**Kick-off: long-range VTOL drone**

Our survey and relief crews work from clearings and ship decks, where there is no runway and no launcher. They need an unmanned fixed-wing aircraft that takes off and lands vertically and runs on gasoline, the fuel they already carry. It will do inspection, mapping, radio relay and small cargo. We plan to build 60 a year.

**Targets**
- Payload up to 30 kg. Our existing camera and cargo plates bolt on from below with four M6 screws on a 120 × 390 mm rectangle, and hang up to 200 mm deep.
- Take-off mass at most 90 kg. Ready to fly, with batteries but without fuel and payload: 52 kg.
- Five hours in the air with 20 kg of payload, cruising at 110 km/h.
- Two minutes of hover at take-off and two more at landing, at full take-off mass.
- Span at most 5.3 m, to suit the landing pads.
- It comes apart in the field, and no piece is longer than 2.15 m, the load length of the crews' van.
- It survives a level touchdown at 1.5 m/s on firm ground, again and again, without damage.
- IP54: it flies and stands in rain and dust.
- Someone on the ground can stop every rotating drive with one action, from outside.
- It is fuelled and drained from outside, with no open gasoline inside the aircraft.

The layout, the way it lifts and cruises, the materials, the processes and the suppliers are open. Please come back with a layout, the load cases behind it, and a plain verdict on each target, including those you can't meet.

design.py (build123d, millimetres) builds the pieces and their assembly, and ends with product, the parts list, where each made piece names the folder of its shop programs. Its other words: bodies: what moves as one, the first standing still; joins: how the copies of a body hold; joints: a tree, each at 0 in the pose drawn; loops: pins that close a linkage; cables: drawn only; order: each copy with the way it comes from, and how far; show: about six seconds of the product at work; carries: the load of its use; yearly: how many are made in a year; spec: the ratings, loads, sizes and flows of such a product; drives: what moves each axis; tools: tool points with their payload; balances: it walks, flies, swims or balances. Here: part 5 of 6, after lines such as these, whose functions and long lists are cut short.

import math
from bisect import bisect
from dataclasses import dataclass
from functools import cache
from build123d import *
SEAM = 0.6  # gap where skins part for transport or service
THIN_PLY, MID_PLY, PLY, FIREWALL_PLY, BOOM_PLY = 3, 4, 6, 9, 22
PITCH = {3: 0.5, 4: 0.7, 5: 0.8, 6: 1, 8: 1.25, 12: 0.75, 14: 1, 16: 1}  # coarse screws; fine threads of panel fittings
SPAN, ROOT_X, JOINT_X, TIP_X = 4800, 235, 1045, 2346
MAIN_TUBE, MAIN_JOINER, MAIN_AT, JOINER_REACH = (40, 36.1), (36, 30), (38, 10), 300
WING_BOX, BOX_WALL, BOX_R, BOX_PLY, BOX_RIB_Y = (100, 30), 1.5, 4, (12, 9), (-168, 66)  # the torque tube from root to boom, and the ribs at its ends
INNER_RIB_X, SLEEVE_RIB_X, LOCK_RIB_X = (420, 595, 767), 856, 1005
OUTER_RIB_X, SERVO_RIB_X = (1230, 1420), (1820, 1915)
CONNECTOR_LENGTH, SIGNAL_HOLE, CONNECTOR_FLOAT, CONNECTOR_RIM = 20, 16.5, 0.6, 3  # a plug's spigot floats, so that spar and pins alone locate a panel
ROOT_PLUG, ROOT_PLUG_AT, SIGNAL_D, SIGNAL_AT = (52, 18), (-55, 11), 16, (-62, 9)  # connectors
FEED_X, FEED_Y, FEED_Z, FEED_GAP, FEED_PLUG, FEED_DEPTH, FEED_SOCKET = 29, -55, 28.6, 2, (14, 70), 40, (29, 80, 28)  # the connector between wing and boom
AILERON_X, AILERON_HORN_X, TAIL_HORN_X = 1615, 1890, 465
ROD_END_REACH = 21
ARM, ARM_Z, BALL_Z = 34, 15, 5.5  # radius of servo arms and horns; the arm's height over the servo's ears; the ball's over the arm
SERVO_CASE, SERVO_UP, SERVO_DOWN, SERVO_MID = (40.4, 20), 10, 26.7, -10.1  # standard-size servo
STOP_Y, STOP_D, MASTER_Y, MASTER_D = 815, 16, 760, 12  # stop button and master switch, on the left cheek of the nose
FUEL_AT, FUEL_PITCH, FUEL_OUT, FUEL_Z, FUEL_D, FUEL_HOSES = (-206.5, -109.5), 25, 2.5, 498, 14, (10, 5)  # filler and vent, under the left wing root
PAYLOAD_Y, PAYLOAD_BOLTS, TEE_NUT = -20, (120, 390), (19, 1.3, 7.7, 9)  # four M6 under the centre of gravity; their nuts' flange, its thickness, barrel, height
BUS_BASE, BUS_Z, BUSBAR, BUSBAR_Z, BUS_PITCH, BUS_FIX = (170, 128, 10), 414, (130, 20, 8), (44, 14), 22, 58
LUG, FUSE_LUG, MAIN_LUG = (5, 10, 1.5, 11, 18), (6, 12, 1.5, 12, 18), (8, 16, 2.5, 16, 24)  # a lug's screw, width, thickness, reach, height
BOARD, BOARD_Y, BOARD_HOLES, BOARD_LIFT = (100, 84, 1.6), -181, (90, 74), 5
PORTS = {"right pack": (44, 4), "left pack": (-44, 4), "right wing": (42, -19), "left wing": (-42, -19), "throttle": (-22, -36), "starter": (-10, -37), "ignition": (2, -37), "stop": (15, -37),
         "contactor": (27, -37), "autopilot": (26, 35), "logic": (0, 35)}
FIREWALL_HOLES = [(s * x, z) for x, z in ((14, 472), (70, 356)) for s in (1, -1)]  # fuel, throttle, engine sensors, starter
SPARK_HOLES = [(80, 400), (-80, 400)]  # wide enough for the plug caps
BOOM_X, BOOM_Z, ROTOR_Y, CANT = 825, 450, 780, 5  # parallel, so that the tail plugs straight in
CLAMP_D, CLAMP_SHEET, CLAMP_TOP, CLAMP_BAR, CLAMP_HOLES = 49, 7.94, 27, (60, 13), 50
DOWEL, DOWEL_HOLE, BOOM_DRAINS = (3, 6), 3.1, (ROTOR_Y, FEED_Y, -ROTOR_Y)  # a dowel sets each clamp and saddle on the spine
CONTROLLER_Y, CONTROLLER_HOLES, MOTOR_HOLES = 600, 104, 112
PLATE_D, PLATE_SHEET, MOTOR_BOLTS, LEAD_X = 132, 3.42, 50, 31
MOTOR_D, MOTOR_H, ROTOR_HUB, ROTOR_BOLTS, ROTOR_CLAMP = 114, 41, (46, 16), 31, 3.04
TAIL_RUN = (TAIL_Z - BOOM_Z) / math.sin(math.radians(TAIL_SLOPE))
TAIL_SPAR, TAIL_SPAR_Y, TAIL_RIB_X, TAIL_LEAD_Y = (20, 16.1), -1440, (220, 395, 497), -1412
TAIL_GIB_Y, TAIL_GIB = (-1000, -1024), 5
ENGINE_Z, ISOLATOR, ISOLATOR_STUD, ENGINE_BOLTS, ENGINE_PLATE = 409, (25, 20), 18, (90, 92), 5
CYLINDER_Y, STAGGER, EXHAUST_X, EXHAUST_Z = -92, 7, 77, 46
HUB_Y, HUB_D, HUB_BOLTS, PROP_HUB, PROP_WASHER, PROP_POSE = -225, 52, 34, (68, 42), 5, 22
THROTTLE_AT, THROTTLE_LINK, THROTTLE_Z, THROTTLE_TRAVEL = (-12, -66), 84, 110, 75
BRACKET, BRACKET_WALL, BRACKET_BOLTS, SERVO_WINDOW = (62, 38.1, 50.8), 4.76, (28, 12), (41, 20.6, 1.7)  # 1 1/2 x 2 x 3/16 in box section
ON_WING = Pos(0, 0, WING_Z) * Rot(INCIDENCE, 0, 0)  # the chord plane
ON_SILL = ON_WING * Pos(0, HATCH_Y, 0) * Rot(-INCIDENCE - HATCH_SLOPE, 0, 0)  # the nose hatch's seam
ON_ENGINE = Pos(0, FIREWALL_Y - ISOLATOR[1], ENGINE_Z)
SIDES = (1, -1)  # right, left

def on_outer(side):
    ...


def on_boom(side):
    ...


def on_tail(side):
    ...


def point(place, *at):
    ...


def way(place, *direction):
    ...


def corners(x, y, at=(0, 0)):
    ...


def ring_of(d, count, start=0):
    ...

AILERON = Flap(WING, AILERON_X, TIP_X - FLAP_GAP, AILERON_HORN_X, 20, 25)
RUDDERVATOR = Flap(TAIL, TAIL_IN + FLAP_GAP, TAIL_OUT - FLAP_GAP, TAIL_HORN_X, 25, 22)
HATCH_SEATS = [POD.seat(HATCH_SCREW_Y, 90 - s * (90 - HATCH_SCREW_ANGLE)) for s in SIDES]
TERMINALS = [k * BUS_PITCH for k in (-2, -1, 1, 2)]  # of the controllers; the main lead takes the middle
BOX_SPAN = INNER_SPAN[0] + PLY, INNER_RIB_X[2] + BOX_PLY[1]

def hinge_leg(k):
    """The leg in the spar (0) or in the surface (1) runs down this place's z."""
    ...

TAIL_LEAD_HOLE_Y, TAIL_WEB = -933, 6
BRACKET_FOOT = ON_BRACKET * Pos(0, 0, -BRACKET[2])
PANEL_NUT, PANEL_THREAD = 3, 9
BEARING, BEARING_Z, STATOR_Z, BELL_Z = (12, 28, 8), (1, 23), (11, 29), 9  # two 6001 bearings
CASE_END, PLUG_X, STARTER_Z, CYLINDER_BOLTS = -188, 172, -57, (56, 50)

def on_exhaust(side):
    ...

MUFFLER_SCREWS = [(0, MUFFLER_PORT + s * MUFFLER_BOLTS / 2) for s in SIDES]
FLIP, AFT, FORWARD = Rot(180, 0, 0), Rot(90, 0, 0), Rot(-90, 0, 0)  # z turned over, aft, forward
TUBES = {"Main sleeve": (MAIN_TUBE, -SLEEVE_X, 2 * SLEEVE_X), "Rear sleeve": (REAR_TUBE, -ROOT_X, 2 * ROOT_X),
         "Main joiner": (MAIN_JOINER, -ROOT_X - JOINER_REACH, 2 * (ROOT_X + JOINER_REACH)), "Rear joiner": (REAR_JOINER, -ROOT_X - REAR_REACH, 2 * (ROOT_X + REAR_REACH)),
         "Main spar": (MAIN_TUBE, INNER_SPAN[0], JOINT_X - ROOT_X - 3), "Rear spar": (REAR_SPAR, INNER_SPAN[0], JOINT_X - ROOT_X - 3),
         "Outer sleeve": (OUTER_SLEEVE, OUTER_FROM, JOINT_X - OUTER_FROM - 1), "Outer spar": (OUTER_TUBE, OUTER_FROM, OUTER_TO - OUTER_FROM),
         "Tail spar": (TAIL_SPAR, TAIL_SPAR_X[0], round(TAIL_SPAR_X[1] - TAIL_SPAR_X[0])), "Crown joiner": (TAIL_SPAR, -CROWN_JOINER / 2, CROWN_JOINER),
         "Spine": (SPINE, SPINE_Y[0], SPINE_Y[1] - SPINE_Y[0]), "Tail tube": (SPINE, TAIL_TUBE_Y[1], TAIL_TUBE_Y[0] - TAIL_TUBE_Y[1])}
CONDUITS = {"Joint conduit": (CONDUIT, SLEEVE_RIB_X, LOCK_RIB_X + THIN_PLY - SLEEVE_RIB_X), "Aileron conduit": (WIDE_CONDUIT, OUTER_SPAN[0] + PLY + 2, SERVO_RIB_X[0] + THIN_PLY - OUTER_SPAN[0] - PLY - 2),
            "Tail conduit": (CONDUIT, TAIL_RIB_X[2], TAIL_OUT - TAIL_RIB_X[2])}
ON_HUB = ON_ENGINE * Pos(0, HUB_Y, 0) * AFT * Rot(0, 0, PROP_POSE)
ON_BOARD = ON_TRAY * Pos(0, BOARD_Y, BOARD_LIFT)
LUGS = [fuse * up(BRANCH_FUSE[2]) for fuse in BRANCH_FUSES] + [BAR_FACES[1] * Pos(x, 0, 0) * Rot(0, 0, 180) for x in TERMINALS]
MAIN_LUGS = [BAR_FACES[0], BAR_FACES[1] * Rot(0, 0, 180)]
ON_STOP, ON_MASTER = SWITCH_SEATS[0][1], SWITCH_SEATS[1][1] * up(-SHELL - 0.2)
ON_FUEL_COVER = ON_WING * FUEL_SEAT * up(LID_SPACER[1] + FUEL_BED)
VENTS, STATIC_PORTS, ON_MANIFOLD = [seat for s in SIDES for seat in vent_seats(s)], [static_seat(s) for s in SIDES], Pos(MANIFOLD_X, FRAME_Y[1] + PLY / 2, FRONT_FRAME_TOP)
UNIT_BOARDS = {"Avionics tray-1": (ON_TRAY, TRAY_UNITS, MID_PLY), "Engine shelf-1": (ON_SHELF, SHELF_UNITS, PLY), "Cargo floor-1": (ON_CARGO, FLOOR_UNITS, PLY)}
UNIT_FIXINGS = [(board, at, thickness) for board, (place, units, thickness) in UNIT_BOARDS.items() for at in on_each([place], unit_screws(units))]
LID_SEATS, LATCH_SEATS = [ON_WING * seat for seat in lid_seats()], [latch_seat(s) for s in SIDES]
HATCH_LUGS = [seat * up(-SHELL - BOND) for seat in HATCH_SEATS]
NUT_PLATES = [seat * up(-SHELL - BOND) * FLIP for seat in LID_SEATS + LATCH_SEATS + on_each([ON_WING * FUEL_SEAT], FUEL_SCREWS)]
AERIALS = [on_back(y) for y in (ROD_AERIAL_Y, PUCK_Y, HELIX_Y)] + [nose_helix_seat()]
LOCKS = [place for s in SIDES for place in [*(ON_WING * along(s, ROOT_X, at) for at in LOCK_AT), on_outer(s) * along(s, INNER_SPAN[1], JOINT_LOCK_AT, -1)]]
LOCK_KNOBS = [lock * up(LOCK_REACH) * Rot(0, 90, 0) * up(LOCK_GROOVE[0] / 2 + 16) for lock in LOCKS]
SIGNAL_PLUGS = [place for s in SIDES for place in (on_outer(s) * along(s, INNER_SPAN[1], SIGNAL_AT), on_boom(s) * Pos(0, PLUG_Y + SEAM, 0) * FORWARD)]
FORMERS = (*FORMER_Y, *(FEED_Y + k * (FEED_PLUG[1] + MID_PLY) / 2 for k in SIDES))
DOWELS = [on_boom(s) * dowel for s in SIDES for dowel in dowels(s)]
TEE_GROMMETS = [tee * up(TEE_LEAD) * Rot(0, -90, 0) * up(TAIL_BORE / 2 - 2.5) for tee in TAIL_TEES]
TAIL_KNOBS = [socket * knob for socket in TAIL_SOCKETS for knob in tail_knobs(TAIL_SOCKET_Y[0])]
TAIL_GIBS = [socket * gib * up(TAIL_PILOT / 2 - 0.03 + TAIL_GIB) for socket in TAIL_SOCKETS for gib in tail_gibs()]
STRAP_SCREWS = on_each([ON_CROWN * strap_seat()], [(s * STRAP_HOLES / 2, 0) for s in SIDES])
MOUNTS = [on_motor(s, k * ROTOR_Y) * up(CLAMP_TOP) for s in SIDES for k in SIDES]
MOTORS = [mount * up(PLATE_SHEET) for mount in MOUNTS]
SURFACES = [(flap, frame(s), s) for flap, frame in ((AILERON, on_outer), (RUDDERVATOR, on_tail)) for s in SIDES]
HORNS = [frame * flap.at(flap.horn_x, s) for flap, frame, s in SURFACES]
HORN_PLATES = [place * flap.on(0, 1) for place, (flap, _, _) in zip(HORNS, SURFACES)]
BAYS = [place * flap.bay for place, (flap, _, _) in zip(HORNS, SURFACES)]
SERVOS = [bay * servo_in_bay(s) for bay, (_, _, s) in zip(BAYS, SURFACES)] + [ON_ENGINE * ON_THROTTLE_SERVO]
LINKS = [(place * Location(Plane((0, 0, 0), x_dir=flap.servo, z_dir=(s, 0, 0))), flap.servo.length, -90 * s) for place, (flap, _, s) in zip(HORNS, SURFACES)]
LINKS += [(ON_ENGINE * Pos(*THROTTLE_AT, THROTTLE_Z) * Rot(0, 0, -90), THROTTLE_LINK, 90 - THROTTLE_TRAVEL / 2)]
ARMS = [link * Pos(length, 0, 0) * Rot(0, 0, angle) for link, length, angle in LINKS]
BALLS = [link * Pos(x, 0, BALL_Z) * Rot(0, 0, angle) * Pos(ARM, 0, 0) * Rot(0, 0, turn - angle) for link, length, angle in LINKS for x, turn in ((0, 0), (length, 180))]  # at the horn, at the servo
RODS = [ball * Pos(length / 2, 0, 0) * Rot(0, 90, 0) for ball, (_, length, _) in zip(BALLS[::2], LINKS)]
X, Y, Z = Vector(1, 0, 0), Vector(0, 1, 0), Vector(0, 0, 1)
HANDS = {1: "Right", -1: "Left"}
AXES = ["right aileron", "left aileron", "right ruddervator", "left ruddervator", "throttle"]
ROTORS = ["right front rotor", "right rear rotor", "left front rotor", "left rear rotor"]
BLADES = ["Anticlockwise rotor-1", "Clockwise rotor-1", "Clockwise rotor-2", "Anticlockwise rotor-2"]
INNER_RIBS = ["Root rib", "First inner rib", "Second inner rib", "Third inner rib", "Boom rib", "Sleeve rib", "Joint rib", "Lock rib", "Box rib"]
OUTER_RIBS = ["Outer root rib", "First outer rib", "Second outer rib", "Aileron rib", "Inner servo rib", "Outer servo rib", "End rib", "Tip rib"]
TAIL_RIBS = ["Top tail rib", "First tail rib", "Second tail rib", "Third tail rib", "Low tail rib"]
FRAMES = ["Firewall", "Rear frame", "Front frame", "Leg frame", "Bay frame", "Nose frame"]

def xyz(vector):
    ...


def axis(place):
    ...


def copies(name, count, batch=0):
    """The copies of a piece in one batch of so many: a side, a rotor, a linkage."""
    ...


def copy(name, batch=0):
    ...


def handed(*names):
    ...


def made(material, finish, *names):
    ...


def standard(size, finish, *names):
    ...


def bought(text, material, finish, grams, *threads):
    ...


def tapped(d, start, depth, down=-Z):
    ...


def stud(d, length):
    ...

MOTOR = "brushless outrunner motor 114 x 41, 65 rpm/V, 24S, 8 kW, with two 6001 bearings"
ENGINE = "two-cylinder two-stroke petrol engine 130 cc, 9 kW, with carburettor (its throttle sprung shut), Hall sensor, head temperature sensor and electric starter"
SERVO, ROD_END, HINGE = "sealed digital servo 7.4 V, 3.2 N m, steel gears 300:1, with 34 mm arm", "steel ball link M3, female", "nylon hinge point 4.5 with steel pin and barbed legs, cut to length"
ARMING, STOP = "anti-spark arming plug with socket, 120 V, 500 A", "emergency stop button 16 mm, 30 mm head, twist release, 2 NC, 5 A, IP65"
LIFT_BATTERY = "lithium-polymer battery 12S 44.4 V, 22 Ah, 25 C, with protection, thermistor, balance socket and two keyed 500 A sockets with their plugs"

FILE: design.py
PACK_HOLDER, STARTER_HOLDER = "blade fuse 25 A, 32 V, in a covered holder with keyed XT60 socket and its plug", "fuse 60 A, 32 V, in a covered holder with keyed XT90 socket and its plug"
ROOT_MALE, BOOM_MALE, SIGNAL_MALE = (f"keyed {kind}, IP67, potted, with face seal of silicone sponge" for kind in (
    "blind-mate plug, 4 x 150 A and 12 x 7 A", "right-angle blind-mate plug, 4 x 150 A and 8 x 7 A", "blind-mate plug 16, 3 x 7 A"))
# Grams of the foam that fills each bay, of the adhesive at each root and of the sealant under each tank frame
CORES, FILLET_GRAMS, KEEL_SEAL_GRAMS = {"inner core": 217, "joint core": 53, "outer core": 228, "tip core": 69, "tail core": 60, "low tail core": 41}, 10, 20
WHITE, BLACK, STEEL, CARBON = "white paint", "black plastic", "stainless steel", "#26282b plastic"

PIECES = {
    **made("ASA", WHITE, *handed("hull", "stub skin", "inner upper skin", "inner lower skin", "outer upper skin", "outer lower skin", "tail upper skin", "tail lower skin"),
           "Deck", "Lid", "Nose hatch", "Upper boom shell", "Lower boom shell"),
    **made("PETG", WHITE, *handed("wing tip", "crown", "cuff", "tail pod"), "Tail ferrule"),
    **made("ASA", "white plastic", *handed("servo cover"), "Servo frame", "Hatch lug"),
    **made("ASA", "#c9cbcd plastic", *handed("latch")),
    **made("ASA", BLACK, "Aileron horn", "Ruddervator horn"),
    **made("plywood", WHITE, FRAMES[0]),
    **made("plywood", "plywood", *FRAMES[1:], "Keel floor", "Keel doubler", "Keel cleat", "Cargo floor", "Side plate", "Longeron", "Deck bow", "Engine shelf", "Avionics tray", "Hatch sill", "Hatch frame", "Stub rib", *INNER_RIBS, *OUTER_RIBS, *TAIL_RIBS, "Boom former"),
    **made("cedar", WHITE, *handed("aileron", "ruddervator")),
    **made("spruce", "spruce", *handed("aileron spar", "ruddervator spar")),
    **made("foam", "black foam", "Hatch gasket", "Bay gasket", "Fuel gasket", "Damping pad"),  # closed-cell: soft EPDM sponge under the nose hatch, else polyethylene
    **made("HDPE", "#e9e6da plastic", "Tank"),
    **made("ABS V0", BLACK, "Bus base", "Bus cover"),
    **made("copper", "tin", "Busbar"),
    **made("FR4", "green", "Power board"),
    **made("aluminium 7075-T6", WHITE, "Leg bow", "Rear leg bow"),
    **made("aluminium 5052-H32", "#1c1d20 anodised aluminium", "Horn plate", "Crown strap"),
    **made("aluminium 5052-H32", WHITE, "Fuel cover"),
    **made("aluminium 6061-T6", "#1c1d20 anodised aluminium", "Motor plate", "Rotor clamp", "Tail socket", "Tail plug", "Nose cap", "Pitot", "Throttle bracket"),
    **made("aluminium 6061-T6", "#1f8fb4 anodised aluminium", "Propeller washer"),
    **made("aluminium 6061-T6", "aluminium", "Leg post", "Payload post", "Lock socket", "Front hanger bush", "Rear hanger bush", "Front hanger seat", "Rear hanger seat"),
    **made("aluminium 6061-T6", "#d5d8dc anodised aluminium", "Joiner collar", "Spine clamp", "Boom saddle", "Spar link", "Tail tee"),
    **made("alloy steel 42CrMo4", "zinc steel", "Tail knee"),
    **made("stainless steel 303", STEEL, "Lock pin"),
    **made("plywood", "plywood", "Joiner stop"),

    **{name: bought(f"roll-wrapped carbon tube {d} x {bore} x {length}, of a telescoping set: bore H9, ground outside to h9" + ", cross-drilled" * (name == "Spine"), "carbon fibre", CARBON,
                    round(1.55e-3 * math.pi / 4 * (d * d - bore * bore) * length)) for name, ((d, bore), _, length) in TUBES.items()},
    "Wing box": bought(f"carbon box tube {WING_BOX[0]} x {WING_BOX[1]} x {BOX_WALL}, wound at 45 degrees, cut to {BOX_SPAN[1] - BOX_SPAN[0]:.1f}", "carbon fibre", CARBON,
                       round(1.55e-3 * 2 * (sum(WING_BOX) - BOX_R - BOX_WALL) * BOX_WALL * (BOX_SPAN[1] - BOX_SPAN[0]))),
    **{name: bought(f"thin-walled PVC tube {d} x {bore} x {length}", "PVC", "#9a9da1 plastic", round(1.4e-3 * math.pi / 4 * (d * d - bore * bore) * length)) for name, ((d, bore), _, length) in CONDUITS.items()},
    **{name: bought("two-part polyurethane pouring resin that cures to rigid foam of 32 kg/m3", "resin", "#e6d9a8 plastic", grams) for core, grams in CORES.items() for name in handed(core)},
    **{name: bought("polyurethane adhesive sealant", "rubber", "white rubber", FILLET_GRAMS) for name in handed("root fillet")},
    **{f"{end} keel seal": bought("petrol-proof polysulphide sealant", "rubber", "#55575a rubber", KEEL_SEAL_GRAMS) for end in ("Rear", "Front")},
    **standard("ISO7380 M4x8", STEEL, "Strap screw", "Hatch screw"),
    **standard("ISO7380 M4x10", STEEL, "Latch screw", "Controller screw"),
    **standard("ISO7380 M4x12", STEEL, "Lid screw", "Fuel cover screw"),
    **standard("ISO7380 M5x10", STEEL, "Motor screw"),
    **standard("ISO7380 M5x20", STEEL, "Fuse screw"),
    **standard("ISO7380 M6x20", "blackened steel", "Rear hanger screw", "Payload screw"),
    **standard("ISO7380 M6x45", "blackened steel", "Front hanger screw"),
    **standard("ISO7380 M8x10", STEEL, "Main lug screw"),
    **standard("ISO4762 M3x10", STEEL, "Arm screw"),
    **standard("ISO4762 M3x12", STEEL, "Unit screw"),
    **standard("ISO4762 M3x16", STEEL, "Horn bolt", "Board screw"),
    **standard("ISO4762 M4x10", "blackened steel", "Plate screw", "Servo bolt"),
    **standard("ISO4762 M4x12", "blackened steel", "Bracket screw"),
    **standard("ISO4762 M4x25", "blackened steel", "Rotor screw"),
    **standard("ISO4762 M5x8", STEEL, "Terminal screw"),
    **standard("ISO4762 M5x55", STEEL, "Propeller screw"),
    **standard("ISO4762 M5x80", STEEL, "Muffler screw"),
    **standard("ISO4762 M6x30", STEEL, "Leg screw"),
    **standard("TAPPING 2.2x9.5", STEEL, "Cover screw"),
    **standard("TAPPING 2.9x9.5", STEEL, "Bus unit screw"),
    **standard("TAPPING 2.9x16", STEEL, "Busbar screw"),
    **standard("TAPPING 2.9x32", STEEL, "Bus cover screw"),
    **standard(f"TAPPING 2.9x{AILERON.screw}", STEEL, "Aileron horn screw"),
    **standard(f"TAPPING 2.9x{RUDDERVATOR.screw}", STEEL, "Ruddervator horn screw"),
    **standard("TAPPING 3.5x9.5", STEEL, "Servo screw"),
    **standard("ISO4032 M3", STEEL, "Jam nut"),
    **standard("ISO10511 M3", STEEL, "Horn nut"),
    **standard("ISO7040 M6", STEEL, "Lock nut"),
    **standard("ISO7089 M5", STEEL, "Fuse washer"),
    **standard("ISO7089 M6", STEEL, "Washer"),
    **standard("ROD M3x40", STEEL, "Push rod"),
    **standard("ROD M3x60", STEEL, "Throttle rod"),
    **standard("ISO2338 6x40", STEEL, "Crown pin"),
    **standard("INSERT M4x6", "brass", "Strap insert", "Hatch insert"),
    "Lock knob": bought("knurled thumb screw M4 x 16, with locking patch and collar, head 16 x 9.5", "steel", "blackened steel", 9, stud(4, 16)),
    "Tail knob": bought("knurled thumb screw M4 x 8, with locking patch and collar, head 16 x 9.5", "steel", "blackened steel", 8, stud(4, 8)),
    "Ring screw": bought("ring screw M5 x 20", "stainless steel 304", STEEL, 11, stud(5, 20)),
    "Gib screw": bought("brass-tipped socket screw M4 x 5, with locking patch", "stainless steel 304", STEEL, 1.5, stud(4, TAIL_GIB)),
    **{name: bought(f"self-locking bond-on nut plate M{d}", "stainless steel 304", STEEL, grams, tapped(d, (0, 0, 0), 1.25 * d, Z)) for name, d, grams in (
        ("Unit nut", 3, 0.8), ("Board nut", 3, 0.8), ("Nut plate", 4, 1.8), ("Firewall nut", 6, 5.5))},
    "Tee nut": bought("bond-in tee nut M6 x 9, round flange 19", "steel", "zinc steel", 3.8, tapped(6, (0, 0, TEE_NUT[1]), TEE_NUT[3])),
    "Spine dowel": bought(f"glass-epoxy dowel {DOWEL[0]} x {DOWEL[1]}", "FR4", "#b9c48f plastic", 0.1),
    "Leg pad": bought("rubber washer 6.4 x 18 x 3, 70 Shore A", "rubber NBR", "black rubber", 0.8),
    "Grommet": bought("membrane grommet 13 for a 9 mm wall, sealing leads of 3 to 9", "rubber NBR", "black rubber", 1),
    "Tee grommet": bought("rubber sleeve grommet 8 x 12 x 6", "rubber NBR", "black rubber", 0.5),
    "Lead bush": bought("flanged rubber bush 11 x 14", "rubber NBR", "black rubber", 1),
    "Split grommet": bought("split grommet 7 x 26 for a 9 mm wall", "rubber NBR", "black rubber", 8),
    "Lid seal": bought("self-adhesive closed-cell sealing tape 19 x 3.2", "foam", "black foam", 7),
    **{name: bought("round spacer M4 x 2", "PA6", "white plastic", 0.1) for name in ("Lid spacer", "Fuel cover spacer")},
    "Hull vent": bought("bond-in cowl vent 20, with a fine stainless mesh against spray and flame", "PA6", "white plastic", 3),
    "Static port": bought("bond-in static port 16, with a stem for hose 5", "aluminium", "#d5d8dc anodised aluminium", 1),
    "Static manifold": bought("four-way manifold for hose 5", "PA6", BLACK, 3),
    "Hatch lip": bought("self-adhesive rubber strip 18 x 2", "rubber EPDM", "black rubber", 17),
    "Board spacer": bought("round spacer M3 x 5", "PA6", "white plastic", 0.1),
    "Isolator": bought("silicone buffer mount 25 x 20 with two studs M6 x 18", "silicone", "black rubber", 30, stud(6, ISOLATOR_STUD), tapped(6, (0, 0, ISOLATOR[1]), ISOLATOR_STUD, Z) | {"male": True}),
    "Fixed leaf": bought(HINGE, "PA6", "white plastic", 0.3),
    "Moving leaf": bought(HINGE, "PA6", "white plastic", 0.4),
    "Rod end": bought(ROD_END, "steel", "zinc steel", 4.5, tapped(3, (ROD_END_REACH, 0, 0), 10, -X)),
    "Rod end ball": bought(ROD_END, "steel", "chrome", 1.5),
    "Servo": bought(SERVO, "aluminium", "#b3202a anodised aluminium", 63.8),
    "Servo arm": bought(SERVO, "aluminium", "#1c1d20 anodised aluminium", 4, tapped(3, (ARM, 0, 2.5), 4)),
    "Motor base": bought(MOTOR, "aluminium", "#1c1d20 anodised aluminium", 190, *[tapped(5, (x, y, 0), BELL_Z - 1, Z) for x, y in ring_of(MOTOR_BOLTS, 4, 45)]),
    "Motor stator": bought(MOTOR, "copper", "copper", 560),
    "Motor bearing": bought(MOTOR, "steel", "steel", 22),
    "Motor bell": bought(MOTOR, "aluminium", "#1c1d20 anodised aluminium", 360, *[tapped(4, (x, y, MOTOR_H), 8) for x, y in ring_of(ROTOR_BOLTS, 6)]),
    "Controller": bought("sensorless motor controller 24S, 200 A, IP54, with bullet plugs", "aluminium", "#d5d8dc anodised aluminium", 350),
    "Anticlockwise rotor": bought("carbon rotor 36 x 12 in, anticlockwise", "carbon fibre", "#3a3d42 plastic", 260),
    "Clockwise rotor": bought("carbon rotor 36 x 12 in, clockwise", "carbon fibre", "#3a3d42 plastic", 260),
    "Propeller": bought("beech pusher propeller 28 x 14 in", "beech", "#b98048 paint", 450),
    "Engine": bought(ENGINE, "aluminium", "aluminium", 3300, *[tapped(5, point(on_exhaust(s), x, y, 0), 12) for s in SIDES for x, y in MUFFLER_SCREWS], *[tapped(4, point(BRACKET_FOOT, x, y, 0), 10) for x, y in corners(*BRACKET_BOLTS)]),
    "Crankshaft": bought(ENGINE, "steel", "steel", 880, *[tapped(5, (x, y, 0), 12) for x, y in ring_of(HUB_BOLTS, 6)]),
    "Throttle lever": bought(ENGINE, "steel", "zinc steel", 12, tapped(3, (ARM, 0, 2.5), 4)),
    "Muffler": bought("canister muffler 50 x 142 with stack", "aluminium", "aluminium", 190),
    "Ignition": bought("potted twin CDI ignition unit 4.8 to 8.4 V, 1 A, with tacho output", "aluminium", "aluminium", 180),
    "Starter switch": bought("potted electronic starter switch 12 V, 60 A", "ABS", BLACK, 40),  # its control side is fed with the ignition
    "Lift fuse": bought("bolt-down fuse 300 A, 125 V DC, in a covered holder", "PBT-GF30", BLACK, 130),
    "Branch fuse": bought("terminal fuse 100 A, 125 V DC, hole 6.3", "PBT-GF30", BLACK, 9),
    "Fuse bush": bought("insulating shoulder bush M5, barrel 6.2 x 9, flange 12 x 2", "PPS-GF40", "#b08a4a plastic", 0.5),
    "Sense fuse": bought("fuse 1 A, 125 V DC, in a covered holder", "PBT-GF30", BLACK, 5),
    "Pack fuse": bought(PACK_HOLDER, "PBT-GF30", BLACK, 12),
    "Pack plug": bought(PACK_HOLDER, "PA6", "#d9a514 plastic", 4),
    "Starter fuse": bought(STARTER_HOLDER, "PBT-GF30", BLACK, 27),
    "Starter plug": bought(STARTER_HOLDER, "PA6", "#d9a514 plastic", 8),
    "Stop button": bought(STOP, "PA6", "#e2b714 plastic", 10, stud(STOP_D, PANEL_THREAD)),
    "Stop head": bought(STOP, "PA6", "#c0281e plastic", 6),
    "Master switch": bought("sealed locking toggle switch, two poles, 28 V DC, 25 A", "PBT-GF30", BLACK, 35, tapped(MASTER_D, (0, 0, 0), PANEL_THREAD, Z) | {"male": True}),
    **{name: bought(text, "aluminium", "aluminium", 18, tapped(FUEL_D, (0, 0, 0), PANEL_THREAD, Z) | {"male": True}) for name, text in (
        ("Fuel filler", "dry-break fuel coupling M14 x 1, bulkhead, with elbow and hose union"), ("Tank vent", "tank vent with float valve M14 x 1, bulkhead, with elbow and hose union"))},
    **{name: bought(f"panel nut M{d} x {PITCH[d]}", "brass", "nickel", round(d / 6, 1), tapped(d, (0, 0, 0), PANEL_NUT, Z)) for name, d in (("Stop nut", STOP_D), ("Master switch nut", MASTER_D), ("Fuel valve nut", FUEL_D))},
    "Tank stopper": bought("expanding tank stopper 38 with elbows and screwed hose unions for filler with dip tube, vent and filtered pick-up, and level probe 5 V", "rubber FKM", "black rubber", 60),
    "Lift pack": bought(LIFT_BATTERY, "PVC", "#2a4f9b plastic", 4610),
    "Lift plug": bought(LIFT_BATTERY, "PA6", "#d9a514 plastic", 20),
    "Avionics pack": bought("lithium-ion battery 2S4P 7.2 V, 18 Ah, with protection, thermistor and balance socket", "PVC", "#2a4f9b plastic", 600),
    "Starter pack": bought("lithium-polymer battery 3S 11.1 V, 3 Ah, 45 C, with protection, thermistor and balance socket", "PVC", "#2a4f9b plastic", 230),
    **{name: bought(f"cinch strap 25 x {length}", "fabric", "black fabric", length // 40) for name, length in (("Tank strap", 1000), ("Lift pack strap", 700), ("Avionics pack strap", 550))},
    "Cable lug": bought("insulated right-angle cable lug M5, 8 to 16 mm2", "copper", "tin", 7),
    "Fuse lug": bought("insulated right-angle cable lug M6, 8 to 16 mm2", "copper", "tin", 8),
    "Main lug": bought("insulated right-angle cable lug M8, 35 mm2", "copper", "tin", 22),
    "Arming socket": bought(ARMING, "PA6", "#d9a514 plastic", 110),
    "Arming plug": bought(ARMING, "PA6", "#c0281e plastic", 60),
    "Current sensor": bought("Hall current sensor 600 A with isolated voltage tap 120 V, 5 V", "ABS", BLACK, 40),
    "Contactor": bought("sealed contactor 120 V, 500 A, with pre-charge, coil 5 to 9 V 3 W", "PBT-GF30", BLACK, 400),
    "Autopilot": bought("autopilot 5 V 3 W, with two supply inputs, two inertial units, compass, and barometer with a static inlet", "aluminium", "#d9701a anodised aluminium", 95),
    "Radio": bought("telemetry and control radio 5 V 4 W, 50 km", "aluminium", "aluminium", 70),
    "Satellite receiver": bought("RTK satellite receiver 5 V 1 W", "aluminium", "#1c1d20 anodised aluminium", 30),
    "Airspeed sensor": bought("differential airspeed sensor 5 V, with pitot and static inlets", "ABS", BLACK, 6),
    **{name: bought(text, "ABS", BLACK, grams, {"male": True, "d": 6.35, "pitch": 0.706, "from": [0, 0, 0], "to": [0, 0, -10]}) for name, text, grams in (
        ("Rod aerial", "rod aerial 900 MHz, SMA bulkhead", 28), ("Helix aerial", "helix GNSS aerial, SMA bulkhead", 22), ("Puck aerial", "puck aerial 2.4 GHz, SMA bulkhead", 25))},
    "Aerial nut": bought("SMA flange nut 1/4-36", "brass", "brass", 1, {"male": False, "d": 6.35, "pitch": 0.706, "from": [0, 0, 0], "to": [0, 0, 3]}),
    "Root socket": bought("keyed blind-mate socket, 4 x 150 A and 12 x 7 A, floating contacts, IP67, potted", "PA6", BLACK, 44),
    "Root plug": bought(ROOT_MALE, "PA6", BLACK, 48),
    "Root seal": bought(ROOT_MALE, "foam", "#b5482a foam", 0.3),
    "Boom socket": bought("keyed right-angle blind-mate socket, 4 x 150 A and 8 x 7 A, floating contacts, IP67, potted", "PA6", BLACK, 62),
    "Boom plug": bought(BOOM_MALE, "PA6", BLACK, 58),
    "Boom seal": bought(BOOM_MALE, "foam", "#b5482a foam", 0.3),
    "Signal socket": bought("keyed blind-mate socket 16, 3 x 7 A, floating contacts, IP67, potted", "PA6", BLACK, 6),
    "Signal plug": bought(SIGNAL_MALE, "PA6", BLACK, 7),
    "Signal seal": bought(SIGNAL_MALE, "foam", "#b5482a foam", 0.1),
}


# ---------------------------------------------------------------- product: what moves

def surface_parts(k):
    """Control surface k, its horn and the horn's screws."""
    kind = ("Aileron", "Ruddervator")[k // 2]
    return f"{AXES[k].capitalize()}-1", copy(f"{kind} horn", k % 2), copies(f"{kind} horn screw", 3, k % 2)


def push_rod(k):
    return copy("Push rod", k) if k < 4 else "Throttle rod-1"


def bodies():
    found = {"airframe": ["Keel floor-1"], "pusher": ["Crankshaft-1", "Propeller-1", "Propeller washer-1", *copies("Propeller screw", 6)]}
    for k, name in enumerate(ROTORS):
        found[name] = [copy("Motor bell", k), BLADES[k], copy("Rotor clamp", k), *copies("Rotor screw", 6, k)]
    for k, name in enumerate(AXES):
        at_horn, at_arm = copies("Rod end ball", 2, k)
        if name == "throttle":
            found[name] = ["Throttle lever-1", at_horn, "Arm screw-6"]
        else:
            surface, horn, screws = surface_parts(k)
            found[name] = [surface, horn, *screws, copy("Horn plate", k), *copies("Moving leaf", 4, k), at_horn, copy("Horn bolt", k), copy("Horn nut", k)]
        found[f"{name} servo"] = [copy("Servo arm", k), at_arm, copy("Arm screw", k)]
        found[f"{name} rod"] = [push_rod(k), *copies("Rod end", 2, k), *copies("Jam nut", 2, k)]
    return found


def hinge(name, place, on="airframe", travel=None):
    return {"name": name, "type": "hinge", "on": on, "moves": name, "at": xyz(place.position), "axis": xyz(axis(place))} | ({"range": travel} if travel else {})


def joints():
    travels = [[-flap.travel, flap.travel] for flap, _, _ in SURFACES] + [[0, THROTTLE_TRAVEL]]
    found = [hinge(name, motor) for name, motor in zip(ROTORS, MOTORS)] + [hinge("pusher", ON_HUB)]
    for k, name in enumerate(AXES):
        found += [hinge(name, LINKS[k][0], travel=travels[k]), hinge(f"{name} servo", ARMS[k]), hinge(f"{name} rod", BALLS[2 * k + 1], f"{name} servo")]
    return found


def glued(first, *others):
    return [[first, other, "glue"] for other in others]


def unit_fixings(name, board):
    return [copy(name, k) for k, (on, _, _) in enumerate(UNIT_FIXINGS) if on == board]


def spine_rings(n):
    """In the order of their dowels."""
    return [*copies("Boom saddle", 2, n), *copies("Spine clamp", 4, n), *copies("Spine clamp", 4, n + 2)]


def joins():
    # Screws in metal threads that have no locking nut or patch are set with threadlocker, which isn't listed
    frames = [f"{name}-1" for name in FRAMES]
    found = glued("Keel floor-1", *frames[1:4], "Keel doubler-1") + glued("Keel doubler-1", *copies("Tee nut", 12), *copies("Leg post", 8), *copies("Payload post", 4)) + glued("Cargo floor-1", *frames[2:])
    found += [join for tie in ("Engine shelf-1", *copies("Longeron", 2)) for join in glued(tie, *frames[:2])] + [join for k in range(2) for join in glued(copy("Keel cleat", k), "Keel floor-1", frames[k + 1])]
    found += [[copy("Avionics pack", k), copy("Pack fuse", k), "glue"] for k in range(2)] + glued("Starter pack-1", "Starter fuse-1")
    found += glued("Firewall-1", *copies("Firewall nut", 4)) + glued("Avionics tray-1", *copies("Board nut", 4)) + [join for board in UNIT_BOARDS for join in glued(board, *unit_fixings("Unit nut", board))]
    found += glued("Front frame-1", "Bus base-1") + glued("Damping pad-1", "Avionics tray-1", "Autopilot-1") + glued("Hatch sill-1", "Hatch gasket-1")
    found += glued("Deck-1", *copies("Nut plate", len(LID_SEATS))) + glued("Deck bow-1", *copies("Hatch lug", 2)) + glued("Nose hatch-1", "Hatch frame-1", "Right latch-1", "Left latch-1") + glued("Rear sleeve-1", "Rear joiner-1")
    found += glued("Deck-1", "Firewall-1", "Deck bow-1", "Lid seal-1", "Hatch lip-1") + glued("Right hull-1", "Left hull-1") + glued("Nose cap-1", "Pitot-1") + glued("Right crown-1", "Crown joiner-1", "Crown pin-1")
    found += glued("Crown joiner-1", "Tail knee-1") + glued("Front frame-1", "Sense fuse-1", "Static manifold-1") + glued("Left stub skin-1", *copies("Nut plate", len(NUT_PLATES))[-2:], *copies("Fuel cover spacer", 2))
    found += glued("Fuel cover-1", "Fuel gasket-1") + [join for end in ("Rear", "Front") for join in glued(f"{end} keel seal-1", "Keel floor-1", "Keel doubler-1", *(f"{hull}-1" for hull in handed("hull")))]
    found += [["Tank-1", "Tank stopper-1", "press"]]  # a screw through the stopper swells it in the neck
    # Each strap passes round its floor, which takes the load; glue only keeps it there while it is open
    for name, straps, floor, held in (("Tank", 2, "Keel doubler-1", ["Tank-1"]), ("Lift pack", 2, "Cargo floor-1", copies("Lift pack", 2)), ("Avionics pack", 1, "Cargo floor-1", [*copies("Avionics pack", 2), "Starter pack-1"])):
        found += glued(floor, *copies(f"{name} strap", straps)) + [[strap, load, "tie"] for strap in copies(f"{name} strap", straps) for load in held]
    for n, hand in enumerate(HANDS.values()):
        mine = lambda *names: [copy(name, n) for name in names]
        inner, outer, tail = mine(*INNER_RIBS), mine(*OUTER_RIBS), mine(*TAIL_RIBS)
        sockets, signal_sockets, signal_plugs = copies("Lock socket", 3, n), copies("Signal socket", 2, n), copies("Signal plug", 2, n)
        found += glued(f"{hand} hull-1", *frames, "Hatch sill-1", "Nose cap-1", "Deck bow-1", "Deck-1", copy("Nut plate", len(LID_SEATS) + n), copy("Static port", n), *copies("Hull vent", 4, n))
        found += glued(f"{hand} root fillet-1", f"{hand} hull-1", f"{hand} stub skin-1")
        found += glued(copy("Side plate", n), *frames[1:3], "Deck bow-1", "Avionics tray-1", "Main sleeve-1", "Rear sleeve-1")
        found += glued(copy("Stub rib", n), "Deck-1", f"{hand} stub skin-1", "Rear sleeve-1", *mine("Joiner collar", "Root socket"), *sockets[:2])
        found += glued(copy("Joiner collar", n), "Main sleeve-1") + glued("Deck-1", f"{hand} stub skin-1")
        for panel, second, spar_name, panel_ribs, extra in (("inner", "joint", "Main", inner, []), ("outer", "tip", "Outer", outer, [f"{hand} aileron spar-1"]), ("tail", "low tail", "Tail", tail, [f"{hand} ruddervator spar-1"])):
            upper, lower = (f"{hand} {panel} {face} skin-1" for face in ("upper", "lower"))
            found += glued(upper, lower, *panel_ribs, *extra) + glued(lower, *panel_ribs, *extra)
            found += [join for core in (panel, second) for join in glued(f"{hand} {core} core-1", upper, lower, copy(f"{spar_name} spar", n))]
        found += glued(copy("Main spar", n), *inner, copy("Joiner stop", n)) + glued(copy("Rear spar", n), *inner) + glued(copy("Outer sleeve", n), *inner[5:8]) + glued(inner[0], *mine("Root plug", "Box rib"))
        found += glued(copy("Wing box", n), *inner[1:4], inner[8]) + glued(*mine("Joint conduit", "Sleeve rib", "Lock rib")) + glued(copy("Aileron conduit", n), *outer[1:5]) + glued(copy("Tail conduit", n), *tail[3:])
        found += [join for link, on in zip(copies("Spar link", 2, n), inner[5:]) for join in glued(link, on, *mine("Main spar", "Outer sleeve"))]
        found += glued(inner[4], *mine("Front hanger bush", "Rear hanger bush", "Front hanger seat", "Rear hanger seat", "Boom socket")) + glued(inner[6], sockets[2], signal_sockets[0])
        found += glued(copy("Outer spar", n), *outer[:7]) + glued(outer[0], signal_plugs[0]) + glued(outer[7], f"{hand} wing tip-1")
        found += glued(copy("Tail spar", n), *tail, *mine("Tail knee", "Tail tee"), f"{hand} tail pod-1") + glued(f"{hand} cuff-1", tail[0], f"{hand} crown-1") + glued(f"{hand} tail pod-1", tail[-1], copy("Tail tee", n)) + glued(*mine("Tail tee", "Tee grommet"))
        found += [[f"{hand} crown-1", copy("Strap insert", n), "press"], [*mine("Hatch lug", "Hatch insert"), "press"]]  # knurled, and melted in
        found += glued(copy("Tail tube", n), f"{hand} tail pod-1", *mine("Tail ferrule", "Tail plug", "Tail tee")) + glued(copy("Tail plug", n), signal_plugs[1]) + glued(copy("Tail socket", n), signal_sockets[1])
        formers = copies("Boom former", len(FORMERS), n)
        found += glued(copy("Spine", n), formers[-2], *spine_rings(n), copy("Tail socket", n)) + [[*pair, "glue"] for pair in zip(spine_rings(n), copies("Spine dowel", 10, n))] + glued(copy("Boom plug", n), *formers[-2:])
        found += glued(copy("Upper boom shell", n), copy("Lower boom shell", n), *formers) + glued(copy("Lower boom shell", n), *formers)
        found += [join for pair in zip(copies("Motor plate", 2, n), copies("Lead bush", 2, n)) for join in glued(*pair)]
        for k, panel, name in ((n, "outer", "aileron"), (n + 2, "tail", "ruddervator")):
            found += glued(f"{hand} {name} spar-1", *copies("Fixed leaf", 4, k)) + glued(f"{hand} {name}-1", *copies("Moving leaf", 4, k)) + glued(f"{hand} {panel} lower skin-1", copy("Servo frame", k), copy("Bay gasket", k))
    return found


# ---------------------------------------------------------------- product: order of assembly

def put(names, direction=None, travel=40):
    return {"put": [names] if isinstance(names, str) else names} | ({"from": xyz(direction), "travel": travel} if direction else {})


def group(name, *steps):
    return {"group": name, "steps": list(steps)}


def each(names, places, travel=40):
    """Screws, nuts and the like, each along its own axis."""
    return [put(name, axis(place), travel) for name, place in zip(names, places)]


def strapped(names):
    # A strap is laid round its floor before the hull is closed, and buckled at this step
    return {"put": names, "in_place": "threaded"}


def poured(name):
    return {"put": [name], "in_place": "poured"}


def lock_pin_steps(k):
    inboard = axis(LOCKS[k])
    return [put(copy("Lock pin", k), inboard), put(copy("Washer", k), -inboard, 20), put(copy("Lock nut", k), -inboard, 20)]


def linkage_steps(k):
    out, toward = axis(BALLS[2 * k]), axis(RODS[k])
    ends = [[end, ball] for end, ball in zip(copies("Rod end", 2, k), copies("Rod end ball", 2, k))]
    fixings = [put(["Arm screw-5", "Arm screw-6"], out, 20)] if k == 4 else [put([copy("Arm screw", k), copy("Horn bolt", k)], out, 20), put(copy("Horn nut", k), -out, 10)]
    nuts = [put(nut, toward * s, 15) for nut, s in zip(copies("Jam nut", 2, k), (-1, 1))]
    return [group(f"{AXES[k]} link", put(push_rod(k)), *nuts, put(ends[0], -toward, 15), put(ends[1], toward, 15)), put(f"@{AXES[k]} link", out, 12), *fixings]


def control_steps(k):
    surface, horn, screws = surface_parts(k)
    name, top, down, out = AXES[k], axis(HORN_PLATES[k]), -axis(BAYS[k]), axis(SERVOS[k])
    return [group(f"{name} cover", put(copy(f"{HANDS[SURFACES[k][2]]} servo cover", k // 2)), put([copy("Servo", k), copy("Servo arm", k)], -down, 50), put(copies("Servo screw", 4, k), out, 12)),
            put(copy("Bay gasket", k), down), put(f"@{name} cover", down), put(copies("Cover screw", 4, k), down, 15),
            group(f"{name} surface", put(surface), put(copy("Horn plate", k), top), put(horn, -top), put(screws, top), put(copies("Fixed leaf", 4, k) + copies("Moving leaf", 4, k), axis(HORNS[k] * hinge_leg(1)), 30)),
            put(f"@{name} surface", axis(HORNS[k] * hinge_leg(0)), 100), *linkage_steps(k)]


def inner_panel(n, s):
    out, top, beyond = X * s, axis(ON_WING), way(on_outer(s), s, 0, 0)
    panel_ribs = [copy(name, n) for name in INNER_RIBS]
    return group(f"{HANDS[s]} inner panel", put(copy("Main spar", n)), put(copy("Joiner stop", n), out, 520), put(panel_ribs[0], -out), put([copy("Root plug", n), copy("Root seal", n)], out), *lock_pin_steps(3 * n), *lock_pin_steps(3 * n + 1),
                 put(copy("Box rib", n), out, 820), put(copy("Wing box", n), out), put(panel_ribs[1:6], out, 700), put(copy("Rear spar", n), -out, 850), put(copy("Spar link", 2 * n), out, 200),
                 put(copy("Lock rib", n), out, 60), put(copy("Joint conduit", n), out, 170), put(copy("Outer sleeve", n), beyond, 220), put(copy("Spar link", 2 * n + 1), out, 20), put(copy("Boom socket", n), -Z),
                 put(f"{HANDS[s]} inner lower skin-1", -top), put(f"{HANDS[s]} inner upper skin-1", top, 70), poured(f"{HANDS[s]} inner core-1"), poured(f"{HANDS[s]} joint core-1"),
                 group(f"{HANDS[s]} joint", put(copy("Joint rib", n)), put([copy("Lock socket", 3 * n + 2), copy("Signal socket", 2 * n)], -beyond)), put(f"@{HANDS[s]} joint", beyond),
                 put([copy("Front hanger bush", n), copy("Rear hanger bush", n)], Z, 60), put([copy("Front hanger seat", n), copy("Rear hanger seat", n)], -Z))


def signal_plug(k):
    return [copy("Signal plug", k), copy("Signal seal", k)]


def outer_panel(n, s):
    hand, out, top = HANDS[s], way(on_outer(s), s, 0, 0), axis(on_outer(s))
    panel_ribs = [copy(name, n) for name in OUTER_RIBS]
    return group(f"{hand} outer panel", put(copy("Outer spar", n)), put(panel_ribs[:5], out, 1050), *lock_pin_steps(3 * n + 2), put(signal_plug(2 * n), out), put(copy("Aileron conduit", n), out, 1010),
                 put(panel_ribs[5:7], out, 160), put(f"{hand} outer lower skin-1", -top), put(panel_ribs[7], top, 60), put([f"{hand} aileron spar-1", copy("Servo frame", n)], top, 60),
                 put(f"{hand} outer upper skin-1", top, 60), poured(f"{hand} outer core-1"), poured(f"{hand} tip core-1"), *control_steps(n), put(f"{hand} wing tip-1", out))


def tail_half(n, s):
    hand, out, top = HANDS[s], way(on_tail(s), s, 0, 0), axis(on_tail(s))
    return group(f"{hand} tail", put(copy("Tail spar", n)), put([copy(name, n) for name in TAIL_RIBS], out, 780), put(copy("Tail conduit", n), out, 290), put(f"{hand} tail lower skin-1", -top),
                 put([f"{hand} ruddervator spar-1", copy("Servo frame", n + 2)], top), put(f"{hand} tail upper skin-1", top), poured(f"{hand} tail core-1"), poured(f"{hand} low tail core-1"),
                 put(f"{hand} cuff-1", -out, 60), put(copy("Tail knee", n), -out, 100), put(f"{hand} crown-1", -X * s, 90), put(copy("Strap insert", n), axis(STRAP_SCREWS[n]), 10),
                 group(f"{hand} tee", put(copy("Tail tee", n)), put(copy("Tee grommet", n), axis(TEE_GROMMETS[n]), 15)),
                 group(f"{hand} tail end", put(f"{hand} tail pod-1"), put(f"@{hand} tee", Y, 140), put(copy("Tail tube", n), Y, 90)), put(f"@{hand} tail end", out, 70), put(copy("Tail ferrule", n), Y, 320),
                 group(f"{hand} tail plug", put(copy("Tail plug", n)), put(signal_plug(2 * n + 1), -Y, 130)), put(f"@{hand} tail plug", Y, 60), *control_steps(n + 2))


def boom(n, s):
    hand, steps = HANDS[s], []
    for k in (2 * n, 2 * n + 1):
        top = axis(MOUNTS[k])
        motor = [copy("Motor base", k), copy("Motor stator", k), *copies("Motor bearing", 2, k), copy("Motor bell", k)]
        steps += [put(copy("Controller", k), Z), put(copies("Controller screw", 4, k), Z, 20), group(f"{ROTORS[k]} motor", put(copy("Motor plate", k)), put(motor, top), put([*copies("Motor screw", 4, k), copy("Lead bush", k)], -top, 20)),
                  put(f"@{ROTORS[k]} motor", top), put(copies("Plate screw", 4, k), top, 60)]
    threaded = [*spine_rings(n), *copies("Boom former", len(FORMERS), n)]
    return group(f"{hand} boom", put(copy("Spine", n)), put(threaded, Y, 1720), *each(copies("Spine dowel", 10, n), DOWELS[10 * n:], 15), put([copy("Boom plug", n), copy("Boom seal", n)], Z, 50),
                 group(f"{hand} tail socket", put(copy("Tail socket", n)), put(copy("Signal socket", 2 * n + 1), Y, 120)),
                 put(f"@{hand} tail socket", -Y, 60), put(copy("Lower boom shell", n), -Z), put(copy("Upper boom shell", n), Z, 60), *steps)


def pod_steps():
    top = axis(ON_WING)
    screws, unit_nuts = ([unit_fixings(name, board) for board in UNIT_BOARDS] for name in ("Unit screw", "Unit nut"))
    steps = [put("Keel floor-1"), put("Keel doubler-1", -Z), put(copies("Tee nut", 12), Z, 20), put(["Rear frame-1", "Front frame-1", "Leg frame-1"], Z), put(copies("Keel cleat", 2), Z, 200),
             put("Tank-1", Z, 220), put("Tank stopper-1", Z, 200), strapped(copies("Tank strap", 2)), put(copies("Side plate", 2), Z, 160),
             put("Deck bow-1", Z), group("floor", put("Cargo floor-1"), put(unit_nuts[2], -Z, 15)), put("@floor", Z, 200), put(["Bay frame-1", "Nose frame-1"], -Z, 200),
             group("bus", put("Bus base-1"), put([*copies("Busbar", 2), "Current sensor-1", "Contactor-1"], Y), put(["Arming socket-1", "Arming plug-1"], Y), put(copies("Busbar screw", 4) + copies("Bus unit screw", 6), Y),
                   put(copies("Branch fuse", 4), Y), put(copies("Fuse lug", 4) + copies("Cable lug", 4) + copies("Main lug", 2), Y), put(copies("Fuse bush", 4), Y), put(copies("Fuse washer", 4), Y),
                   put(copies("Fuse screw", 4) + copies("Terminal screw", 4) + copies("Main lug screw", 2), Y), put("Bus cover-1", Y), put(copies("Bus cover screw", 2), Y)),
             put("@bus", Z, 170), put("Sense fuse-1", Z), put("Static manifold-1", Z),
             put("Lift fuse-1", Z, 200), put(screws[2], Z),
             group("shelf", put("Engine shelf-1"), put(unit_nuts[1], -Z, 15), put(["Ignition-1", "Starter switch-1"], Z), put(screws[1], Z)), put("@shelf", -Y),
             put(copies("Longeron", 2), -Y), put("Firewall-1", -Y), put(copies("Grommet", len(FIREWALL_HOLES)) + copies("Split grommet", len(SPARK_HOLES)), -Y, 20), put(copies("Firewall nut", 4), Y, 15),
             group("tray", put("Avionics tray-1"), put(unit_nuts[0] + copies("Board nut", 4), -Z, 15), put(["Damping pad-1", "Radio-1", *copies("Satellite receiver", 2), "Airspeed sensor-1", *copies("Board spacer", 4)], Z), put(["Autopilot-1", "Power board-1"], Z),
                   put(screws[0] + copies("Board screw", 4), Z)), put("@tray", Z, 60)]
    switches = [put(["Stop button-1", "Stop head-1"], axis(ON_STOP)), put("Stop nut-1", -axis(ON_STOP)), put("Master switch-1", -axis(ON_MASTER)), put("Master switch nut-1", axis(ON_MASTER))]
    down = axis(ON_FUEL_COVER)
    skins = [[put("Right stub skin-1", X, 120)],
             [group("fuel skin", put("Left stub skin-1"), put(copies("Nut plate", len(NUT_PLATES))[-2:], -down, 10), put(copies("Fuel cover spacer", 2), down, 10)), put("@fuel skin", -X, 120)]]
    valves = [group("fuel cover", put("Fuel cover-1"), put(["Fuel filler-1", "Tank vent-1"], -down), put(copies("Fuel valve nut", 2), down, 15), put("Fuel gasket-1", -down)),
              put("@fuel cover", down), put(copies("Fuel cover screw", 2), down, 20)]
    for n, s in enumerate(SIDES):
        fittings = each([copy("Nut plate", len(LID_SEATS) + n), copy("Static port", n), *copies("Hull vent", 4, n)], [NUT_PLATES[len(LID_SEATS) + n], STATIC_PORTS[n], *VENTS[4 * n:]])
        steps += [group(f"{HANDS[s]} side", put(f"{HANDS[s]} hull-1"), *fittings, *switches * (s < 0)), put(f"@{HANDS[s]} side", X * s, 220)] + [put("Hatch sill-1", -X, 60)] * (s > 0)
    steps += [put("Nose cap-1", Y), put("Pitot-1", Y), put(copies("Leg post", 8) + copies("Payload post", 4), -Z), poured("Rear keel seal-1"), poured("Front keel seal-1"),
              put(copies("Leg pad", 8), -Z), put(["Rear leg bow-1", "Leg bow-1"], -Z), put(copies("Leg screw", 8) + copies("Payload screw", 4), -Z), put(["Main sleeve-1", "Rear sleeve-1"], X, 480), put("Rear joiner-1", X, 650)]
    for n, s in enumerate(SIDES):
        steps += [*skins[n], poured(f"{HANDS[s]} root fillet-1"), *valves * (s < 0), put(copy("Joiner collar", n), X * s, 60),
                  group(f"{HANDS[s]} stub", put(copy("Stub rib", n)), put([*copies("Lock socket", 3, n)[:2], copy("Root socket", n)], -X * s)), put(f"@{HANDS[s]} stub", X * s, 190),
                  group(f"{HANDS[s]} hatch lug", put(copy("Hatch lug", n)), put(copy("Hatch insert", n), axis(HATCH_LUGS[n]), 10)), put(f"@{HANDS[s]} hatch lug", Y)]
    nuts = [aerial * FLIP for aerial in AERIALS]
    return steps + [group("back", put("Deck-1"), put("Hatch lip-1", -top, 100), *each(copies("Nut plate", len(LID_SEATS)), NUT_PLATES, 20), *each(["Rod aerial-1", "Puck aerial-1", "Helix aerial-1"], AERIALS), *each(copies("Aerial nut", 3), nuts, 20)),
                    put("@back", top, 120), put("Main joiner-1", X, 800), put(copies("Ring screw", 2), top), put("Hatch gasket-1", axis(ON_SILL)),
                    group("hatch", put("Nose hatch-1"), put("Hatch frame-1", -axis(ON_SILL)), *each(["Right latch-1", "Left latch-1", "Helix aerial-2", "Aerial nut-4"], LATCH_SEATS + [AERIALS[3], nuts[3]], 20))]

def engine_steps():
    return [put(copies("Isolator", 4), -Y), put(["Engine-1", "Crankshaft-1", "Throttle lever-1"], -Y), put(copies("Washer", 10)[6:], -Y, 15), put(copies("Lock nut", 10)[6:], -Y, 15),
            put(copies("Muffler", 2), Z), put(copies("Muffler screw", 4), Z, 90),
            put("Throttle bracket-1", Z, 70), put(copies("Bracket screw", 4), Z, 70), put(["Servo-5", "Servo arm-5"], Z), put(copies("Servo bolt", 4), Z, 11), *linkage_steps(4)]


def order():
    steps, knobs = pod_steps() + engine_steps(), each(copies("Lock knob", 6), LOCK_KNOBS, 25)
    # Both sides grow together, so that the pod stays on its feet
    for n, s in enumerate(SIDES):
        steps += [inner_panel(n, s), put(f"@{HANDS[s]} inner panel", X * s, JOINER_REACH + 20), *knobs[3 * n:3 * n + 2]]
    for n, s in enumerate(SIDES):
        steps += [boom(n, s), put(f"@{HANDS[s]} boom", -Z, 120), put([copy("Front hanger screw", n), copy("Rear hanger screw", n)], Z, 60)]
    for n, s in enumerate(SIDES):
        steps += [outer_panel(n, s), put(f"@{HANDS[s]} outer panel", way(on_outer(s), s, 0, 0), 220), knobs[3 * n + 2]]
    down = axis(STRAP_SCREWS[0])
    steps += [group("tail", tail_half(0, 1), put("@Right tail"), put(["Crown joiner-1", "Crown pin-1"], -X, 140), tail_half(1, -1), put("@Left tail", -X, 140), put("Crown strap-1", down), put(copies("Strap screw", 2), down)),
              put("@tail", -Y, 90), *each(copies("Gib screw", 8), TAIL_GIBS, 10), *each(copies("Tail knob", 4), TAIL_KNOBS, 20), put(copies("Lift pack", 2) + copies("Lift plug", 4), Z, 200),
              *[step for pack, fuse, side in (("Avionics pack-1", ["Pack fuse-1", "Pack plug-1"], -X), ("Avionics pack-2", ["Pack fuse-2", "Pack plug-2"], -X), ("Starter pack-1", ["Starter fuse-1", "Starter plug-1"], -Y))
                for step in (group(f"fused {pack}", put(pack), put(fuse, side, 20)), put(f"@fused {pack}", Z, 200))],
              strapped([*copies("Lift pack strap", 2), "Avionics pack strap-1"]),
              put("@hatch", axis(ON_WING), 120), *each(copies("Latch screw", 2) + copies("Hatch screw", 2), LATCH_SEATS + HATCH_SEATS, 20),
              put("Lid seal-1", axis(ON_WING)), *each(copies("Lid spacer", len(LID_SEATS)), LID_SEATS, 10), put("Lid-1", axis(ON_WING)), *each(copies("Lid screw", len(LID_SEATS)), LID_SEATS, 20)]
    for k, motor in enumerate(MOTORS):
        steps += [put(BLADES[k], axis(motor)), put(copy("Rotor clamp", k), axis(motor)), put(copies("Rotor screw", 6, k), axis(motor))]
    return steps + [put("Propeller-1", -Y, 70), put("Propeller washer-1", -Y), put(copies("Propeller screw", 6), -Y, 70)]


# ---------------------------------------------------------------- product: cables and hoses

RED, DARK, GREY, BRAID, HOSE = "#b5231c rubber", "black rubber", "#77797d rubber", "#c4c7ca rubber", "#d8c23a rubber"
# Outside diameters: 35 mm2, 8 and 10 AWG silicone, two cores of 12 and of 14 AWG, three or four of 20 and of 26 AWG, RG316. Leads are tied to frames and ribs; the ties aren't drawn
MAIN, POWER, PHASE, STARTER, SUPPLY, LEAD, SIGNAL, COAX = 12, 6.5, 4.5, 7, 6, 4, 3, 2.5
CHANNEL, PIN_PITCH = (FEED_X + 0.5, 4), 12  # where the power leads lie beside the spine; their pitch in the root plug


def cable(d, finish, *bends):
    """Straight runs from corner to corner, bent at four diameters where there is room."""
    at = [Vector(p) for p in bends]
    runs = [b - a for a, b in zip(at, at[1:])]
    room = [run.length * (0.98 if k in (0, len(runs) - 1) else 0.49) for k, run in enumerate(runs)]
    ways = [run.normalized() for run in runs]
    through = [(at[0], ways[0])]
    for k, corner in enumerate(at[1:-1]):
        reach = min(4 * d * max(math.tan(math.radians(ways[k].get_angle(ways[k + 1]) / 2)), 0.2), room[k], room[k + 1])
        through += [(corner - ways[k] * reach, ways[k]), (corner + ways[k + 1] * reach, ways[k + 1])]
    return {"d": d, "finish": finish, "through": [["airframe", xyz(p), xyz(v)] for p, v in through + [(at[-1], ways[-1])]]}


def lug(pole, x, ahead=0):
    place, (*_, reach, high) = (LUGS[len(TERMINALS) * pole + TERMINALS.index(-x)], (FUSE_LUG, LUG)[pole]) if x else (MAIN_LUGS[pole], MAIN_LUG)
    return point(place, 0, reach, high + ahead)


def from_board(port, rise=18):
    return [point(ON_BOARD, *PORTS[port], BOARD[2] + z) for z in (0, rise)]


def from_aerial(k):
    return [point(AERIALS[k], 0, 0, -z) for z in (10, 21)]


def side_cables(n, s):
    """From the bus and the power board through one wing, its boom and its half of the tail."""
    wing, outer, tail, boom, pod = (lambda x, y, z, place=place: point(place, s * x, y, z) for place in (ON_WING, on_outer(s), on_tail(s), on_boom(s), Location()))
    inside, outside, (middle, level) = ROOT_X - CONNECTOR_LENGTH, ROOT_X + SEAM + CONNECTOR_LENGTH, ROOT_PLUG_AT

    def to_boom(y, z=level):
        return wing(outside, y, z), wing(BOOM_X - BOOM_PLY / 2 - FEED_SOCKET[0], y, z)

    def from_plug(end, x, z):
        return boom(-x, FEED_Y + end * FEED_PLUG[1] / 2, z)

    found = []
    for j, (end, pole) in enumerate(((1, 0), (1, 1), (-1, 1), (-1, 0))):
        y, lane, x, z = middle + PIN_PITCH * (1.5 - j), 97 - 9 * j, s * BUS_PITCH * (2 if end > 0 else 1), CHANNEL[1] * (1 - 2 * pole)
        turn, stop = lug(pole, x, 27 + 19 * pole), end * (CONTROLLER_Y - 24 + 12 * pole)
        found += [cable(POWER, (RED, DARK)[pole], lug(pole, x), turn, pod(lane, turn.Y, 524), pod(lane, 20, 537), pod(lane, y, 527), pod(154, y, 527), wing(188, y, level), wing(inside, y, level)),
                  cable(POWER, (RED, DARK)[pole], *to_boom(y)),
                  cable(POWER, (RED, DARK)[pole], from_plug(end, CHANNEL[0], z), boom(-CHANNEL[0], stop, z), boom(-23.5, stop, CLAMP_TOP))]
    for k, end in enumerate(SIDES):
        found += [cable(SIGNAL, GREY, *to_boom(middle + end * 24)), cable(SIGNAL, GREY, from_plug(end, FEED_X + 5.5, 0), boom(-FEED_X - 5.5, end * CONTROLLER_Y, 0), boom(-23, end * CONTROLLER_Y, CLAMP_TOP))]
        for i, (dx, dy) in enumerate(ring_of(5.6, 3)):
            y, z, top = end * (CONTROLLER_Y + 12 + 7 * i), 5 * (i - 1), point(MOTORS[2 * n + k], s * (LEAD_X + dx), end * dy, STATOR_Z[0])
            found.append(cable(PHASE, DARK, boom(24, y, CLAMP_TOP), boom(30.5, y, z), boom(LEAD_X + dx, end * (ROTOR_Y + dy), z), top))
    socket, plug = SIGNAL_PLUGS[2 * n], SIGNAL_PLUGS[2 * n + 1]
    behind = -SEAM - CONNECTOR_LENGTH
    return found + [
        cable(5, GREY, *from_board(f"{HANDS[s].lower()} wing", 18), pod(92, -194, 540), pod(108, -150, 537), pod(118, -86, 538), pod(154, -84, 527), wing(188, middle - 23, level + 3), wing(inside, middle - 23, level + 3)),
        cable(LEAD, GREY, wing(outside, middle, level + 6), wing(INNER_RIB_X[1], middle, level + 10), wing(BOOM_X - BOOM_PLY / 2, middle, level + 10), wing(SLEEVE_RIB_X - 4, *SIGNAL_AT), point(socket, 0, 0, CONNECTOR_LENGTH)),
        cable(LEAD, GREY, point(socket, 0, 0, behind), outer(SERVO_RIB_X[0] + 5, *SIGNAL_AT), point(SERVOS[n], 0, 0, -SERVO_DOWN)),
        cable(LEAD, GREY, *to_boom(middle - 22, level - 6)),
        cable(LEAD, GREY, from_plug(-1, FEED_X + 4.5, -8), boom(-FEED_X - 4.5, -ROTOR_Y - 60, -8), boom(-24.5, -ROTOR_Y - 110, 0), boom(-24.5, TAIL_LEAD_HOLE_Y + 2, 0), boom(0, TAIL_LEAD_HOLE_Y - 2, 0), point(plug, 0, 0, CONNECTOR_LENGTH)),
        cable(LEAD, GREY, point(plug, 0, 0, behind), tail(TAIL_RUN, TAIL_LEAD_Y, 0), tail(TAIL_HORN_X + 25, TAIL_LEAD_Y, 0), tail(TAIL_HORN_X - 10, TAIL_SPAR_Y + 16, 13), tail(TAIL_HORN_X - 30, TAIL_SPAR_Y - 18, 13),
              point(SERVOS[n + 2], 24, 0, -21), point(SERVOS[n + 2], SERVO_MID + SERVO_CASE[0] / 2, 0, -21)),
        cable(LEAD, GREY, pod(66, -168, 528), pod(66, -168, 544), pod(18, -122, 544), pod(18, -100, 539)),
        cable(7, BRAID, Vector(32 + 20 * s, -383, 356), Vector(32 + 20 * s, -425, 356), pod(SPARK_HOLES[0][0], -490, 400), pod(SPARK_HOLES[0][0], -568, 400), pod(PLUG_X - 6, -578, ENGINE_Z),
              point(ON_ENGINE, s * (PLUG_X - 6), CYLINDER_Y - s * STAGGER + 39, 0))]
